**Product**
Spring-opening kitchen tongs that lock shut, for turning, lifting and serving hot food.

**Who needs it and why**
Home cooks and small caterers. They want a long reach at the stove, a light squeeze, and tongs that stay closed in a drawer.

**Use**
- Take food up to 130 mm across; lift a 0.5 kg piece.
- At least 150 mm from the tips to the front of the hand's hold.
- Fully open, at most 110 mm across the hold.
- Closing them empty takes at most 5 N at the front of the hold. They reopen by themselves in any position.
- With the tips together, at least 6 mm stays free between the handles under the palm.
- A full 70 N pinch must not bend them for good.

**Storage**
- Locked, they fit a drawer compartment 380 x 45 x 45 mm, with the tips at most 5 mm apart.
- The lock works with at most 25 N and never changes state by itself, even when shaken or held tips up.
- Its control survives 70 N along its travel and a 25 N sideways knock.
- They hang on a rail hook up to 8 mm thick.

**Limits**
- Mass: at most 200 g.
- Heat: 200 °C where the handles may rest on a pan, 130 °C at the rear end.
- Dishwasher use to EN 12875-1; food contact to EU 1935/2004.

**Business**
- 200,000 pairs a year.
- Factory cost: at most €3 a pair, packed.
- We are an established housewares maker with moulding, metal forming, machining, finishing and assembly under one roof. Outside suppliers cover castings, forgings, springs, fasteners, rubber, tube, wire, heat treatment and plating.

The designer's answer:

**What the hand and the food ask**

I start with the lever. At a friction of 0.2, a 0.5 kg piece needs 4.9 / (2 x 0.2) = 12 N at each tip. I put the thumb 99 mm from the turning point and the tips at 286 mm, so that costs 12 x 286 / 99 = 35 N of squeeze, plus about 4 N for the spring. The full 70 N pinch gives 24 N at the tips. The hold ends at 110 mm, which leaves 176 mm between hand and tip.

Each arm opens 17.5 degrees from the middle. That gives 156 mm clear between the tips and about 92 mm across the front of the hold. A wider angle would soon use up the hand's 110 mm.

**A rivet or a bow**

The cheapest tongs are one strip bent into a bow. Within 45 mm of thickness the bow's mean radius is about 22 mm, so its half circle is 69 mm long. Closing turns it through 32 degrees, or 0.55 rad. In 0.9 mm sheet, 22 mm wide, that means 190,000 x 0.45 x 0.55 / 69 = 680 MPa, far beyond soft stainless, and about 18 N at the front of the hold. I choose two stiff arms on one rivet, with a separate spring.

The arms are 304 sheet, 0.9 mm thick. Glass-filled nylon arms would not stand 200 °C. The two steel arms weigh about 150 g; in 1.2 mm sheet they would weigh 200 g and use up the whole mass limit alone.

So the section must supply the stiffness. The shank is a channel 22 mm wide and 8 mm deep, its flanges rolled inward through 70 degrees, which turns a smooth bend to the palm instead of a cut edge. At the thumb the moment is 24 x 187 = 4,500 N mm. With the grip's slots taken out, the section modulus is about 34 mm³, so the stress is 135 MPa. At the neck, where the flange is shallowest, I get 24 x 77 = 1,850 N mm and about 145 MPa. Annealed 304 yields at 205 MPa or more.

The heads are dished, scalloped spoons 40 mm wide, bent inward by about 12 degrees. The tips therefore meet while the shanks are still at least 7.4 mm apart ahead of the hinge.

At the hinge one arm nests in the other: 22 mm across the inner cheeks and 24.2 mm across the outer, with 0.2 mm of play a side. Shank and head are the same on both.

**Opening, and where it stops**

A torsion spring round the pivot pushes its legs against the two webs. An arm with its grip weighs about 82 g, centred some 127 mm out, so it sags with about 100 N mm. I wind the spring 16 degrees past its open position. Wire of 1.7 mm on a 14 mm mean diameter, with 3.4 turns and the legs' flex counted as half a turn more, gives 190,000 x 1.7⁴ / (64 x 14 x 3.9) = 454 N mm per radian, or 8 N mm per degree. That is about 130 N mm open and 380 N mm shut, or 3.5 N at the front of the hold.

Let go from shut, the arms arrive with the spring's work: 255 N mm on average x 0.55 rad = 140 mJ. The simple stop would be tail against lock, but the tails are the lock's faces and I want no dents there. Instead the inner arm's cheeks have straight heels, 9 mm from the pivot, which seat in the corners of the outer arm's channel and centre the arms on each other.

**Locking from behind the rivet**

A hook across the arms at 100 mm would multiply its own errors by less than 3 at the tips, but it would lie under the hand. A plate between short tails behind the rivet stays out of the way, and its pull ring is also the hanging loop. The price is leverage: the tails bear 13.8 mm from the pivot, so a gap there grows 286 / 13.8 = 21 times. I keep the fit close, but the check at the end shows that this isn't enough.

With the tips together, the tails stand 19.4 mm apart. A hard squeeze takes up 0.1 mm of pivot play, so the plate is 19.3 mm wide. It slides 14 mm on a slot, which brings about 2.5 mm of parallel edge past the tails' ends. Parallel edges give the spring no slope to push the plate back along. Further back the plate tapers to clear the open tails, with room for each arm to fly 2 degrees past its stop.

A loose plate would drop into lock when the tongs are squeezed tips up. So the slot has a spring finger on each side, cut from the plate itself, 1.5 mm wide and 12.5 mm long. Each has a nose that the pivot must lift by 0.25 mm. As a plain cantilever that takes 24 N and 760 MPa; a yielding root lowers both. This calls for hard-rolled 301 strip, 1 mm thick. I estimate 5 N greasy to 17 N dry to leave a seat. The slot's solid round ends take the hand's pull.

A sideways knock on the ring must not go through the fingers. Two nylon spacers guide the plate with 17 mm flanges, which reach over the solid rails outside the finger cuts. One spacer's 11 mm hub also carries the spring. Glass-filled PA6 suits the 130 °C here.

**The pin, the tube and the €3**

A turned shoulder pin could be axle and sliding surface in one, but it means turning 200,000 pins. The cost aim points to a cold-headed 4 mm rivet in a sawn length of stock 5 x 0.4 mm tube. The tube holds the stack together for assembly, gives the slot its running surface, and props the cheeks while the rivet is set.

**Making the rest**

The arms are pierced and blanked from coil, pressed and trimmed. The pivot holes are pierced in line after forming, and the edges are rolled in last, because they make an undercut. Inside corner radii are 2.1 mm, over two thicknesses. The plate comes from a progressive die; its cuts and fingers are 1.5 thicknesses wide, and the two sides of a finger are cut at different stations so that the die stays solid under it.

The grips are liquid silicone, moulded straight onto the primed arms through 18 slots in the web. Shutting the mould on the flat web lets one mould take either arm, which also serves the cost. The ring is silicone cured round the plate's eye. The spacers are one moulding used twice. Springs, rivets and the silicone work come from outside suppliers; tube and strip are bought as stock.

**Putting it together**

One spacer, the plate with its ring, the other spacer and the spring go onto the tube. This stack goes between the inner arm's cheeks. The outer arm comes over it, winding the spring, while a guide pin holds the stack. The rivet pushes the pin out and its hollow end is rolled over, leaving 0.2 mm of play.

**Check against the brief**

- Food size: met, 156 mm clear. Hold to tip: met, 176 mm.
- Across the hold: met, 92 mm. Repeated free release beds the heels in, and I expect the opening to grow from 35 to about 39 degrees, where the tails begin to touch the lock plate; the hold is then just under 100 mm. To keep the tails off the plate, the heels need a broader seat before release.
- Closing force: met, 3.5 N shut, or 3.5 + 100 / 110 = 4.4 N where the hand also lifts an arm's weight. Reopening: met on paper when new, 130 against 100 N mm; after the heels have bedded in by those 4 degrees, about 95 N mm is left and a level arm may sag by a degree. So the spring must also be wound about 4 degrees further, which adds 0.3 N to the closing force.
- Lifting 0.5 kg: met at a friction of 0.2; greasy food to be tested.
- Palm gap: met, 7.4 mm at the narrowest place ahead of the hinge.
- 70 N pinch: met, about 145 MPa. Prying the open tips apart is a weak spot: I estimate that 14 N bends an arm for good near the hinge. This stays open: the flange there must be made deeper, or the buyer asked how much prying the tongs must stand.
- Compartment: met, 340 x 40 x about 38 mm locked.
- Locked tips within 5 mm: missed. Fit and pivot play leave 0.21 mm at the tails, or 4.4 mm at the tips, and I estimate 3.2 mm more from the tails' own flex: 7.6 mm. Loose tolerances could make it 11 mm, and wear adds up to 2 mm. Before release the lock must move from the tails to a catch across the arms at 120 mm, just ahead of the hold, where errors grow only 286 / 120 = 2.4 times; the ring stays, as a fixed hanging loop. The catch's strength, its hold when shaken, its stand against the pan's 200 °C, how fingers work it there without a burn, and its cost must still be worked out. The model still has the sliding lock plate at the tails and lacks this catch.
- Lock force: locking is met at 5 to 17 N. Unlocking is met at a friction of 0.2: the spring clamps each side with 28 N, so 2 x 28 x 0.2 + 8.5 = 20 N. It is missed on bone-dry steel, at about 40 N, unless the cook squeezes the arms first. The catch ahead of the hold should cure this too, as the spring presses on it with only 380 / 120 = 3.2 N; what its hold against shaking adds to that must still be checked.
- Staying put: met on paper; plate and ring weigh about 7 g against a 5 N detent. Shaking to be tested.
- 70 N on the ring: met; the plate's eye is the worst place, where 0.318 x 70 x 8.25 = 184 N mm bends a band 2.5 mm wide, about 180 MPa. Sideways knock: about 660 MPa in the rails when pulled out, where full-hard 301 yields at about 965 MPa; to be tested.
- Hook: met, 10 mm hole. Mass: met, 180 g.
- Heat, dishwasher and food contact: materials chosen for them; to be tested.
- Cost: not costed; whether a packed pair keeps to €3 must be worked out from quotes and cycle times before release. The headed rivet, stock tube, shared grip mould and repeated spacer serve it.

design.py (build123d, millimetres) builds the pieces and their assembly, and ends with product, the parts list, where each made piece names the folder of its shop programs. Its other words: bodies: what moves as one, the first standing still; joins: how the copies of a body hold; joints: a tree, each at 0 in the pose drawn; after: joints that move first; holds_by: the pair that keeps a setting, or hand, or load; stops: copies that meet at the end of a range; followers: pushed along until they touch; springs: their two ends; order: each copy with the way it comes from, and how far; show: about six seconds of the product at work; stands: false if it is held, hung or bolted down; set: formed after fitting; limbs: a latch, tab or flap that bends as part of its piece; yearly: how many are made in a year; spec: the ratings, loads, sizes and flows of such a product.

FILE: design.py
from math import asin, atan2, cos, degrees, hypot, radians, sin, sqrt

from build123d import *


# Arms: x runs from the pivot to the tip, z out through the web, y along the rivet.
SHEET = 0.9
SPREAD = 17.5  # each open arm, from the middle
WEB = 11  # pivot to the back of the web
TAIL, TIP = 13.5, 286
SHANK_W = 22
CHEEK_PLAY = 0.2
OUTER_W = SHANK_W + 2 * (SHEET + CHEEK_PLAY)  # the outer arm widens at the hinge to take the inner one
CORNER_R = 3
FLAT = SHANK_W / 2 - CORNER_R
CHEEK_BACK, CHEEK_HEEL, CHEEK_TOE, CHEEK_END = -14.5, -8.5, 10, 20
CHEEK_DROP, CHEEK_R = 4, 11
STOP, STOP_R = 9, 1.5  # opening stop: pivot to the heels of the inner cheeks, which the spring seats in the outer arm's corners
NOTCH = 4  # pivot to the flange's edge where the cheek ends
LIP, CURL = 6, 70  # rolled edge of the shank: length, degrees
SHANK_START, SHANK_MID, SHANK_END, NECK_END, BOWL_START = 26, 115, 197, 209, 224
NECK_MID = (SHANK_END + NECK_END) / 2
# Sections: x, height of the back, half the flat, corner radius, corner angle, lip length, share of the curl
SHANK = [(x, back, FLAT, CORNER_R, 90, LIP, 1) for x, back in ((SHANK_START, WEB), (SHANK_MID, WEB), (SHANK_END, 10.5))]
NECK = [SHANK[-1], (NECK_MID, 10.3, FLAT, CORNER_R, 89, LIP, 0.8), (NECK_END, 9.7, FLAT, CORNER_R, 88, 5, 0)]
HEAD = [
    NECK[-1],
    (216, 8.6, 7.3, 6.5, 66, 5, 0),
    (BOWL_START, 7, 6.3, 14, 46, 3.5, 0),
    (232, 5.4, 5.4, 25, 33, 3.5, 0),
    (246, 2.5, 4, 38, 25, 3, 0),
    (260, -0.5, 3, 40, 23, 3, 0),
    (274, -3.9, 2, 35, 23, 3, 0),
    (TIP + 2, -7.8, 1, 25, 23, 3, 0),
]
# Edge of the flange where it opens into the head: x, z
FLARE = [(NECK_MID, 1), (NECK_END, 5), (217, 0.5), (BOWL_START, 1.7)]
FLARE_R = 4
# Notches between the scallops: x, y
SCALLOPS = [(NECK_END, 12.5), (BOWL_START, 15.5), (239, 18), (253, 18), (267, 15), (279, 8.5)]
SCALLOP_RISE, SCALLOP_NOTCH_R = 2, 1.5
PIVOT_HOLE = 4.1

# Grips: each is moulded onto its primed arm, through slots in the web, and forms strips inside the channel.
GRIP_START, GRIP_END, GRIP_EDGE_R = -12.5, 110, 1.8
GRIP_W, GRIP_CORNER_R = 14, 6.5
THUMB, SQUEEZE = 99, 70  # hollow for the thumb; newtons of a hand's full pinch there
GRIP_BACK = [(GRIP_START - 1, 2.2), (20, 3), (55, 3.2), (84, 3.2), (THUMB, 2.5), (GRIP_END + 1, 3)]  # x, height
SLOT_W, SLOT_PITCH, SLOT_Y = 3, 10, 3.5
STRIP_W, STRIP_H = 5, 1
STRIPS = [(-4, 2, 3.5), (43, 7, 7)]  # first slot's x, number, length; the spring's legs land between the two

# Rivet and bushing
RIVET_D, RIVET_HEAD_D, RIVET_HEAD_H, RIVET_RIM = 4, 6.2, 1.6, 0.4
RIVET_GRIP = OUTER_W + CHEEK_PLAY  # set to a height that leaves the cheeks free
HOLLOW_D, HOLLOW_DEPTH, CLINCH_D, CLINCH_H, CLINCH_R, LEAD_IN = 2.8, 0.8, 6, 0.8, 0.6, 0.3
BUSH_D, BUSH_WALL = 5, 0.4  # stock tube
BUSH_L = SHANK_W - 2 * SHEET - CHEEK_PLAY

# Lock plate and ring: y runs from the pivot to the ring.
PLATE_T = 1
STROKE, PLATE_FRONT, PLATE_R = 14, 19.5, 1.5
SLOT_PLAY = 0.15
SEAT_D = BUSH_D + SLOT_PLAY
SHOULDER = 2.5  # where the taper starts
OVERSWING = 2  # degrees that each arm may fly past its stop before its tail meets the taper
RING_AT, RING_D, RING_HOLE = 28.5, 23, 10
EYE_D, EYE_HOLE = 19, 14

# Detent: a spring finger on each side of the slot. The right one's nose holds the plate in, the left one's holds it out,
# each with 5 N greasy to 17 N dry, whether or not the arms are squeezed.
FINGERS = {"right finger": 1, "left finger": -1}
FINGER_W, RELIEF, PUNCH_R = 1.5, 1.5, 0.5
DETENT, NOSE_R, NOSE_PRESS = 0.25, 1, 0.04  # the nose's lift as the bushing passes, its radius, its lift when seated
RAMP = 3.5  # degrees of lead-in, from the middle of the slot to each nose
NOSE_X = BUSH_D - DETENT - SEAT_D / 2 + NOSE_R
NOSE_Y = STROKE / 2 - sqrt((BUSH_D / 2 + NOSE_R - NOSE_PRESS) ** 2 - NOSE_X**2)  # from the middle of the slot
RELIEF_X = (SEAT_D + RELIEF) / 2 + FINGER_W
FINGER_ROOT = (RELIEF - STROKE) / 2
SLOT_MIDDLE = Pos(0, -STROKE / 2)

# Spacers: their flanges guide the plate, and one hub is the spring's arbor.
FLANGE_D, FLANGE_H, HUB_D, HUB_R, SPACER_BORE, DRAFT = 17, 1.5, 11, 0.5, 5.3, 0.5
LOCK_PLAY = 0.1  # of the plate between the flanges
SPACER_AT = (PLATE_T + LOCK_PLAY) / 2
SPACER_L = BUSH_L / 2 - SPACER_AT

# Torsion spring
WIRE, COIL_R, COIL_PITCH, COILS, LEG = 1.7, 7, 1.75, 3, 35
PRELOAD = 16  # degrees; 130 N mm open and 380 N mm shut (870 MPa), or 3.5 N at the front of the grips
COIL_END = 8.9  # from the middle to the far leg, which lies in the corner of the inner arm's channel

INSIDE = WEB - SHEET
TIP_DROP = 8.3  # inner edge of the tip, below the pivot
SWING = SPREAD - degrees(atan2(TIP_DROP, TIP))
CORNER_LEG = WEB - CORNER_R + sqrt((CORNER_R - SHEET - WIRE / 2) ** 2 - (COIL_END - FLAT) ** 2)
NEAR_SPREAD, FAR_SPREAD = (SPREAD + degrees(asin(z / hypot(LEG, COIL_R)) - atan2(COIL_R, LEG)) for z in (INSIDE - WIRE / 2, CORNER_LEG))
WRAP = 360 * COILS + 180 - NEAR_SPREAD - FAR_SPREAD
COIL_L = COIL_PITCH * WRAP / 360
PIVOT_Z = TIP * cos(radians(SPREAD)) + TIP_DROP * sin(radians(SPREAD))


def tail_end(spread):
    """Where the end of a web bears on the lock plate."""
    return Vector(INSIDE, TAIL).rotate(Axis.Z, spread)


# The plate passes between the tails even when a hard squeeze takes the pivot's play up inward.
PLATE_W = round(2 * tail_end(SPREAD - SWING).X - (PIVOT_HOLE - RIVET_D), 1)


def skin(row, depth, curl):
    """The line across an arm at one section, so deep under its back: web, two corners and two lips."""
    _, back, flat, radius, angle, lip, share = row
    with BuildLine() as line:
        web = Line((-flat, back - depth), (flat, back - depth))
        corner = JernArc(web @ 1, (1, 0), radius - depth, -angle)
        if curl * share:
            edge = JernArc(corner @ 1, corner % 1, lip / radians(curl * share) + SHEET / 2 - depth, -curl * share)
        else:
            edge = Line(corner @ 1, corner @ 1 + (corner % 1) * lip)
        mirror([corner, edge], Plane.YZ)
    return line.wire()


def section(row, curl):
    """The sheet, cut across the arm."""
    back, face = skin(row, 0, curl), skin(row, SHEET, curl)
    with BuildSketch(Plane.YZ.offset(row[0])) as cut:
        with BuildLine():
            add([back, face])
            for ends in zip(*(sorted([w @ 0, w @ 1], key=lambda p: p.X) for w in (back, face))):
                Line(*ends)
        make_face()
    return cut.sketch.face()


def key_slots():
    """Two rows of slots in the web, which the grip fills"""
    with BuildSketch() as slots:
        for first, count, length in STRIPS:
            with Locations((first, -SLOT_Y)), GridLocations(SLOT_PITCH, 2 * SLOT_Y, count, 2, align=Align.MIN):
                SlotOverall(length, SLOT_W)
    return slots.sketch


def cheek_row(x, width, edge):
    return (x, WEB, width / 2 - CORNER_R, CORNER_R, 90, WEB - CORNER_R - edge, 0)


def make_arm(width, curl, stop=False):
    with BuildPart() as arm:
        # Hinge cheeks
        extrude(section(cheek_row(CHEEK_BACK, width, -CHEEK_DROP), 0), CHEEK_END - CHEEK_BACK, dir=(1, 0, 0))
        with BuildSketch(Plane.XZ) as cheek:
            with BuildLine():
                rim = Polyline((CHEEK_HEEL, -CHEEK_DROP), (CHEEK_TOE, -CHEEK_DROP), (CHEEK_END, NOTCH),
                               (CHEEK_END, 2 * WEB), (-TAIL, 2 * WEB), (-TAIL, INSIDE), (CHEEK_BACK, NOTCH))
                RadiusArc(rim @ 0, rim @ 1, CHEEK_R)
            make_face()
            fillet(cheek.vertices().group_by(Axis.Y)[0], CORNER_R)
            if stop:
                # Heel, parallel to the other arm's web when open
                fork = radians(2 * SPREAD)
                with BuildLine():
                    heel = FilletPolyline((CHEEK_BACK, NOTCH), (CHEEK_BACK, (-CHEEK_BACK * sin(fork) - STOP) / cos(fork)),
                                          ((CHEEK_DROP * cos(fork) - STOP) / sin(fork), -CHEEK_DROP), (0, -CHEEK_DROP), radius=STOP_R)
                    Line(heel @ 0, heel @ 1)
                make_face()
        extrude(amount=SHANK_W, both=True, mode=Mode.INTERSECT)
        Cylinder(PIVOT_HOLE / 2, 2 * SHANK_W, rotation=(90, 0, 0), mode=Mode.SUBTRACT)
        # Shank with rolled edges, neck and dished head
        loft([section(row, curl) for row in [cheek_row(CHEEK_END, width, NOTCH), *SHANK]], ruled=True)
        loft([section(row, curl) for row in NECK])
        loft([section(row, curl) for row in HEAD])
        with BuildSketch(Plane.XZ):
            with BuildLine():
                FilletPolyline(*FLARE, radius=FLARE_R)
                Polyline(FLARE[0], (FLARE[0][0], -WEB), (FLARE[-1][0], -WEB), FLARE[-1])
            make_face()
        extrude(amount=SHANK_W, both=True, mode=Mode.SUBTRACT)
        # Scalloped rim
        with BuildSketch() as scrap:
            with BuildLine():
                Polyline((2 * TIP, 0), (2 * TIP, 2 * SHANK_W), (NECK_END, 2 * SHANK_W), SCALLOPS[0])
                for ends in zip(SCALLOPS, SCALLOPS[1:]):
                    SagittaArc(*ends, SCALLOP_RISE)
                TangentArc((TIP, 0), SCALLOPS[-1], tangent=(0, 1))
                mirror(about=Plane.XZ)
            make_face()
            fillet(scrap.vertices().filter_by_position(Axis.X, BOWL_START - 1, TIP - 1), SCALLOP_NOTCH_R)
        extrude(amount=2 * WEB, both=True, mode=Mode.SUBTRACT)
        extrude(Pos(0, 0, WEB) * key_slots(), -SHEET, mode=Mode.SUBTRACT)
    return arm.part


def make_outer_arm(curl=CURL):
    return make_arm(OUTER_W, curl)


def make_inner_arm(curl=CURL):
    return make_arm(SHANK_W, curl, stop=True)


def make_grip():
    with BuildPart() as grip:
        with BuildSketch(Plane.XZ.offset(-GRIP_W)):
            with BuildLine():
                back = Spline(*GRIP_BACK)
                Polyline(back @ 0, (GRIP_START - 1, 0), (GRIP_END + 1, 0), back @ 1)
            make_face()
        extrude(amount=2 * GRIP_W)
        with BuildSketch(), Locations(((GRIP_START + GRIP_END) / 2, 0)):
            RectangleRounded(GRIP_END - GRIP_START, GRIP_W, GRIP_CORNER_R)
        extrude(amount=WEB, mode=Mode.INTERSECT)
        fillet(grip.faces().sort_by(Axis.Z)[-1].edges(), GRIP_EDGE_R)
        # Keys through the web and the strips that join them behind it
        extrude(key_slots(), -SHEET)
        with BuildSketch(Plane.XY.offset(-SHEET)):
            for first, count, length in STRIPS:
                span = (count - 1) * SLOT_PITCH
                with Locations((first + span / 2, -SLOT_Y), (first + span / 2, SLOT_Y)):
                    SlotCenterToCenter(span + length - SLOT_W, STRIP_W)
        extrude(amount=-STRIP_H)
    return grip.part


def lock_slot():
    """Its round ends are the lock's two stops; a ramp and a nose stand before each."""
    with BuildSketch() as slot:
        SlotOverall(STROKE + BUSH_D, SEAT_D, rotation=90)
        with PolarLocations(0, len(FINGERS)), Locations((NOSE_X, NOSE_Y)):
            Circle(NOSE_R, mode=Mode.SUBTRACT)
            Rectangle(NOSE_R, STROKE, rotation=RAMP, align=Align.MAX, mode=Mode.SUBTRACT)
        fillet(slot.vertices().filter_by(lambda v: abs(v.X) > BUSH_D / 2 and abs(v.Y) < STROKE / 2 - PUNCH_R), PUNCH_R)
    return SLOT_MIDDLE * slot.sketch


def relief_cuts():
    """Each runs from a seat round the back of a finger"""
    with BuildLine() as path:
        FilletPolyline((RELIEF, STROKE / 2), (RELIEF_X, STROKE / 2), (RELIEF_X, FINGER_ROOT), radius=RELIEF / 2 + PUNCH_R)
    with BuildSketch() as cuts, PolarLocations(0, len(FINGERS)):
        SlotArc(path.wire(), RELIEF)
    return SLOT_MIDDLE * cuts.sketch


def make_lock_plate():
    neck = tail_end(SPREAD + OVERSWING)
    with BuildPart() as plate:
        with BuildSketch() as flat:
            # Parallel locking edges, taper, neck and the eye inside the ring
            with BuildLine():
                Polyline((0, -PLATE_FRONT), (PLATE_W / 2, -PLATE_FRONT), (PLATE_W / 2, SHOULDER),
                         neck + (neck - (PLATE_W / 2, SHOULDER)) / 2, (0, RING_AT))
                mirror(about=Plane.YZ)
            make_face()
            with Locations((0, RING_AT)):
                Circle(EYE_D / 2)
            fillet(flat.vertices().filter_by(lambda v: v.Y < RING_AT - 1), PLATE_R)
            with Locations((0, RING_AT)):
                Circle(EYE_HOLE / 2, mode=Mode.SUBTRACT)
            add([lock_slot(), relief_cuts()], mode=Mode.SUBTRACT)
        extrude(amount=PLATE_T / 2, both=True)
    return plate.part


def make_pull_ring():
    with BuildPart() as ring:
        Torus((RING_D + RING_HOLE) / 4, (RING_D - RING_HOLE) / 4)
        add(Pos(0, -RING_AT) * make_lock_plate(), mode=Mode.SUBTRACT)
    return ring.part


def make_rivet(tail=0):
    """As set; with a tail, as headed: its hollow end then stands straight."""
    seat = RIVET_GRIP / 2
    with BuildPart() as rivet:
        with BuildSketch(Plane.XZ) as half:
            with BuildLine():
                shank = Polyline((0, seat + RIVET_HEAD_H), (0, HOLLOW_DEPTH - seat), (HOLLOW_D / 2, -seat),
                                 (RIVET_D / 2, -seat), (RIVET_D / 2, seat),
                                 (RIVET_HEAD_D / 2, seat), (RIVET_HEAD_D / 2, seat + RIVET_RIM))
                TangentArc(shank @ 0, shank @ 1, tangent=(1, 0))
            make_face()
            # Hollow end, rolled over
            with Locations((HOLLOW_D / 2, -seat)):
                Rectangle(((RIVET_D if tail else CLINCH_D) - HOLLOW_D) / 2, tail or CLINCH_H, align=(Align.MIN, Align.MAX))
            if tail:
                chamfer(half.vertices().group_by(Axis.Y)[0].sort_by(Axis.X)[-1], LEAD_IN)
            else:
                fillet(half.vertices().group_by(Axis.Y)[0], CLINCH_R)
        revolve(axis=Axis.Z)
    return rivet.part


def make_bushing():
    with BuildPart() as bushing:
        Cylinder(BUSH_D / 2, BUSH_L)
        Hole(BUSH_D / 2 - BUSH_WALL)
    return bushing.part


def make_spacer():
    with BuildPart() as spacer:
        with BuildSketch():
            Circle(FLANGE_D / 2)
        extrude(amount=FLANGE_H)
        with BuildSketch(Plane.XY.offset(FLANGE_H)):
            Circle(HUB_D / 2)
        extrude(amount=SPACER_L - FLANGE_H, taper=DRAFT)
        fillet(spacer.edges().filter_by(GeomType.CIRCLE).group_by(SortBy.RADIUS)[-2], HUB_R)
        with BuildSketch():
            Circle(SPACER_BORE / 2)
        extrude(amount=SPACER_L, taper=DRAFT, mode=Mode.SUBTRACT)
    return spacer.part


def make_spring():
    with BuildPart() as spring:
        with BuildLine():
            Helix(COIL_PITCH, COIL_L, COIL_R)
        with BuildSketch(Plane.XZ), Locations((COIL_R, 0)):
            Circle(WIRE / 2)
        sweep(is_frenet=True)
        for end in spring.faces().filter_by(GeomType.PLANE):
            extrude(end, LEG)
    return spring.part


PIVOT = Pos(0, 0, PIVOT_Z)
RIGHT = PIVOT * Rot(0, 90 - SPREAD, 0)
LEFT = Rot(0, 0, 180) * RIGHT
HINGE = PIVOT * Rot(90, 0, 0)
COIL = HINGE * Pos(0, 0, COIL_END - COIL_L) * Rot(0, 0, NEAR_SPREAD)

if __name__ == "__main__":
    grip, spacer = make_grip(), make_spacer()
    assembly = Compound(children=[
        RIGHT * make_outer_arm(),  # Outer arm-1
        LEFT * make_inner_arm(),  # Inner arm-1
        *[side * Pos(0, 0, WEB) * grip for side in (RIGHT, LEFT)],  # Grip
        HINGE * make_rivet(),  # Rivet-1
        HINGE * make_bushing(),  # Bushing-1
        *[HINGE * Rot(turn, 0, 0) * Pos(0, 0, SPACER_AT) * spacer for turn in (0, 180)],  # Spacer
        COIL * make_spring(),  # Spring-1
        HINGE * make_lock_plate(),  # Lock plate-1
        HINGE * Pos(0, RING_AT) * make_pull_ring(),  # Pull ring-1
    ])

STEEL = {"material": "stainless steel 304", "finish": "stainless steel"}
SPRING_STEEL = {"material": "stainless spring steel 301", "finish": "stainless steel"}
SILICONE = {"material": "silicone", "finish": "black rubber"}
product = {
    "name": "Locking kitchen tongs",
    "yearly": 200000,
    "pieces": {
        "Outer arm": {"folder": "outer_arm", **STEEL},
        "Inner arm": {"folder": "inner_arm", **STEEL},
        "Grip": {"folder": "grip", **SILICONE},
        "Rivet": {"folder": "rivet", **STEEL, "set": True},
        "Bushing": {"folder": "bushing", **STEEL},
        "Spacer": {"folder": "spacer", "material": "PA6-GF30", "finish": "black plastic"},
        "Spring": {"folder": "spring", **SPRING_STEEL},
        "Lock plate": {"folder": "lock_plate", **SPRING_STEEL},
        "Pull ring": {"folder": "pull_ring", **SILICONE},
    },
    "bodies": {
        "pivot": ["Rivet-1", "Bushing-1", "Spacer-1", "Spacer-2", "Spring-1"],
        "outer": ["Outer arm-1", "Grip-1"],
        "inner": ["Inner arm-1", "Grip-2"],
        "slider": ["Lock plate-1", "Pull ring-1"],
    },
    "joins": [
        ["Grip-1", "Outer arm-1", "overmould"],
        ["Grip-2", "Inner arm-1", "overmould"],
        ["Pull ring-1", "Lock plate-1", "overmould"],
    ],
    "joints": [
        # The arms swing together, neither first; the heels stop them when both are open, the tips when both have swung
        {"name": "outer arm", "type": "hinge", "on": "pivot", "moves": "outer", "at": PIVOT.position,
         "axis": [0, 1, 0], "range": [0, SWING]},
        {"name": "inner arm", "type": "hinge", "on": "pivot", "moves": "inner", "at": PIVOT.position,
         "axis": [0, -1, 0], "range": [0, SWING], "after": {"outer arm": SWING}},
        # The right finger holds the plate in, as drawn; pulled out, the left finger holds it in the same way.
        # The plate can also rock on the bushing, between the tails
        {"name": "lock", "type": "slide", "on": "pivot", "moves": "slider", "at": PIVOT.position,
         "axis": [0, 0, 1], "range": [0, STROKE], "after": {"outer arm": SWING, "inner arm": SWING},
         "holds_by": ["right finger", "Bushing-1"]},
    ],
    "stops": [
        {"joint": "outer arm", "at": 0, "between": ["Outer arm-1", "Inner arm-1"]},
        {"joint": "inner arm", "at": SWING, "between": ["Inner arm-1", "Outer arm-1"]},
        {"joint": "lock", "at": 0, "between": ["Lock plate-1", "Bushing-1"]},
        {"joint": "lock", "at": STROKE, "between": ["Lock plate-1", "Bushing-1"]},
    ],
    "springs": [{"copy": "Spring-1", "from": ["outer", (COIL * Pos(COIL_R, -LEG)).position],
                 "to": ["inner", (COIL * Rot(0, 0, WRAP) * Pos(COIL_R, LEG, COIL_L)).position]}],
    "limbs": [
        {"name": name, "of": "Lock plate-1", "axis": [0, 1, 0], "range": [0, 1.6],
         "at": (HINGE * SLOT_MIDDLE * Pos(side * (SEAT_D + FINGER_W) / 2, side * FINGER_ROOT)).position,
         "box": [(SLOT_MIDDLE * Pos(*corner)).position for corner in
                 zip(sorted((0, side * RELIEF_X)), sorted((side * STROKE / 2, side * FINGER_ROOT)), (-PLATE_T, PLATE_T))]}
        for name, side in FINGERS.items()],
    "followers": [{"joint": name, "between": [name, "Bushing-1"], "toward": -1} for name in FINGERS],
    "order": [
        # The ring and the grips are cured in place in their moulds, not pushed on
        {"group": "lock", "steps": [{"put": ["Lock plate-1"]}, {"put": ["Pull ring-1"], "from": [0, 0, 1], "travel": 25}]},
        {"group": "core", "steps": [
            {"put": ["Bushing-1"]},
            {"put": ["Spacer-2"], "from": [0, 1, 0], "travel": 20},
            {"put": ["@lock"], "from": [0, -1, 0], "travel": 20},
            {"put": ["Spacer-1"], "from": [0, -1, 0], "travel": 20},
            {"put": ["Spring-1"], "from": [0, -1, 0], "travel": 20}]},
        {"group": "outer", "steps": [{"put": ["Outer arm-1"]}, {"put": ["Grip-1"], "from": RIGHT.z_axis.direction, "travel": 10}]},
        {"put": ["Inner arm-1"]},
        {"put": ["Grip-2"], "from": LEFT.z_axis.direction, "travel": 10},
        {"put": ["@core"], "path": [-LEFT.z_axis.direction, -60 * LEFT.x_axis.direction]},
        # A guide pin holds the stack while this arm winds the spring up; the rivet pushes it out
        {"put": ["@outer"], "from": [1, 0, 0], "travel": 50},
        {"put": ["Rivet-1"], "from": [0, -1, 0], "travel": 40},
    ],
    "show": [
        {"move": {"outer arm": SWING, "inner arm": SWING}, "seconds": 1},
        {"move": {"outer arm": 0, "inner arm": 0}, "seconds": 0.8},
        {"move": {"outer arm": SWING, "inner arm": SWING}, "seconds": 1},
        {"move": {"lock": STROKE}, "seconds": 1.2},
        {"move": {"lock": 0}, "seconds": 1.2},
        {"move": {"outer arm": 0, "inner arm": 0}, "seconds": 0.8},
    ],
    "stands": False,  # held in the hand, or hung by the ring

    "spec": {
        "size": [158, 40, 315],
        "grams": 180,
        "loads": [*({"on": grip, "newtons": SQUEEZE, "way": -side.z_axis.direction, "at": (side * Pos(THUMB, 0, WEB + 2.5)).position}
                    for grip, side in (("Grip-1", RIGHT), ("Grip-2", LEFT))),
                  *({"joint": arm, "newtons": round(SQUEEZE * THUMB / TIP)} for arm in ("outer arm", "inner arm")),  # that pinch, at the tips
                  {"joint": "lock", "newtons": SQUEEZE}],
    },
}
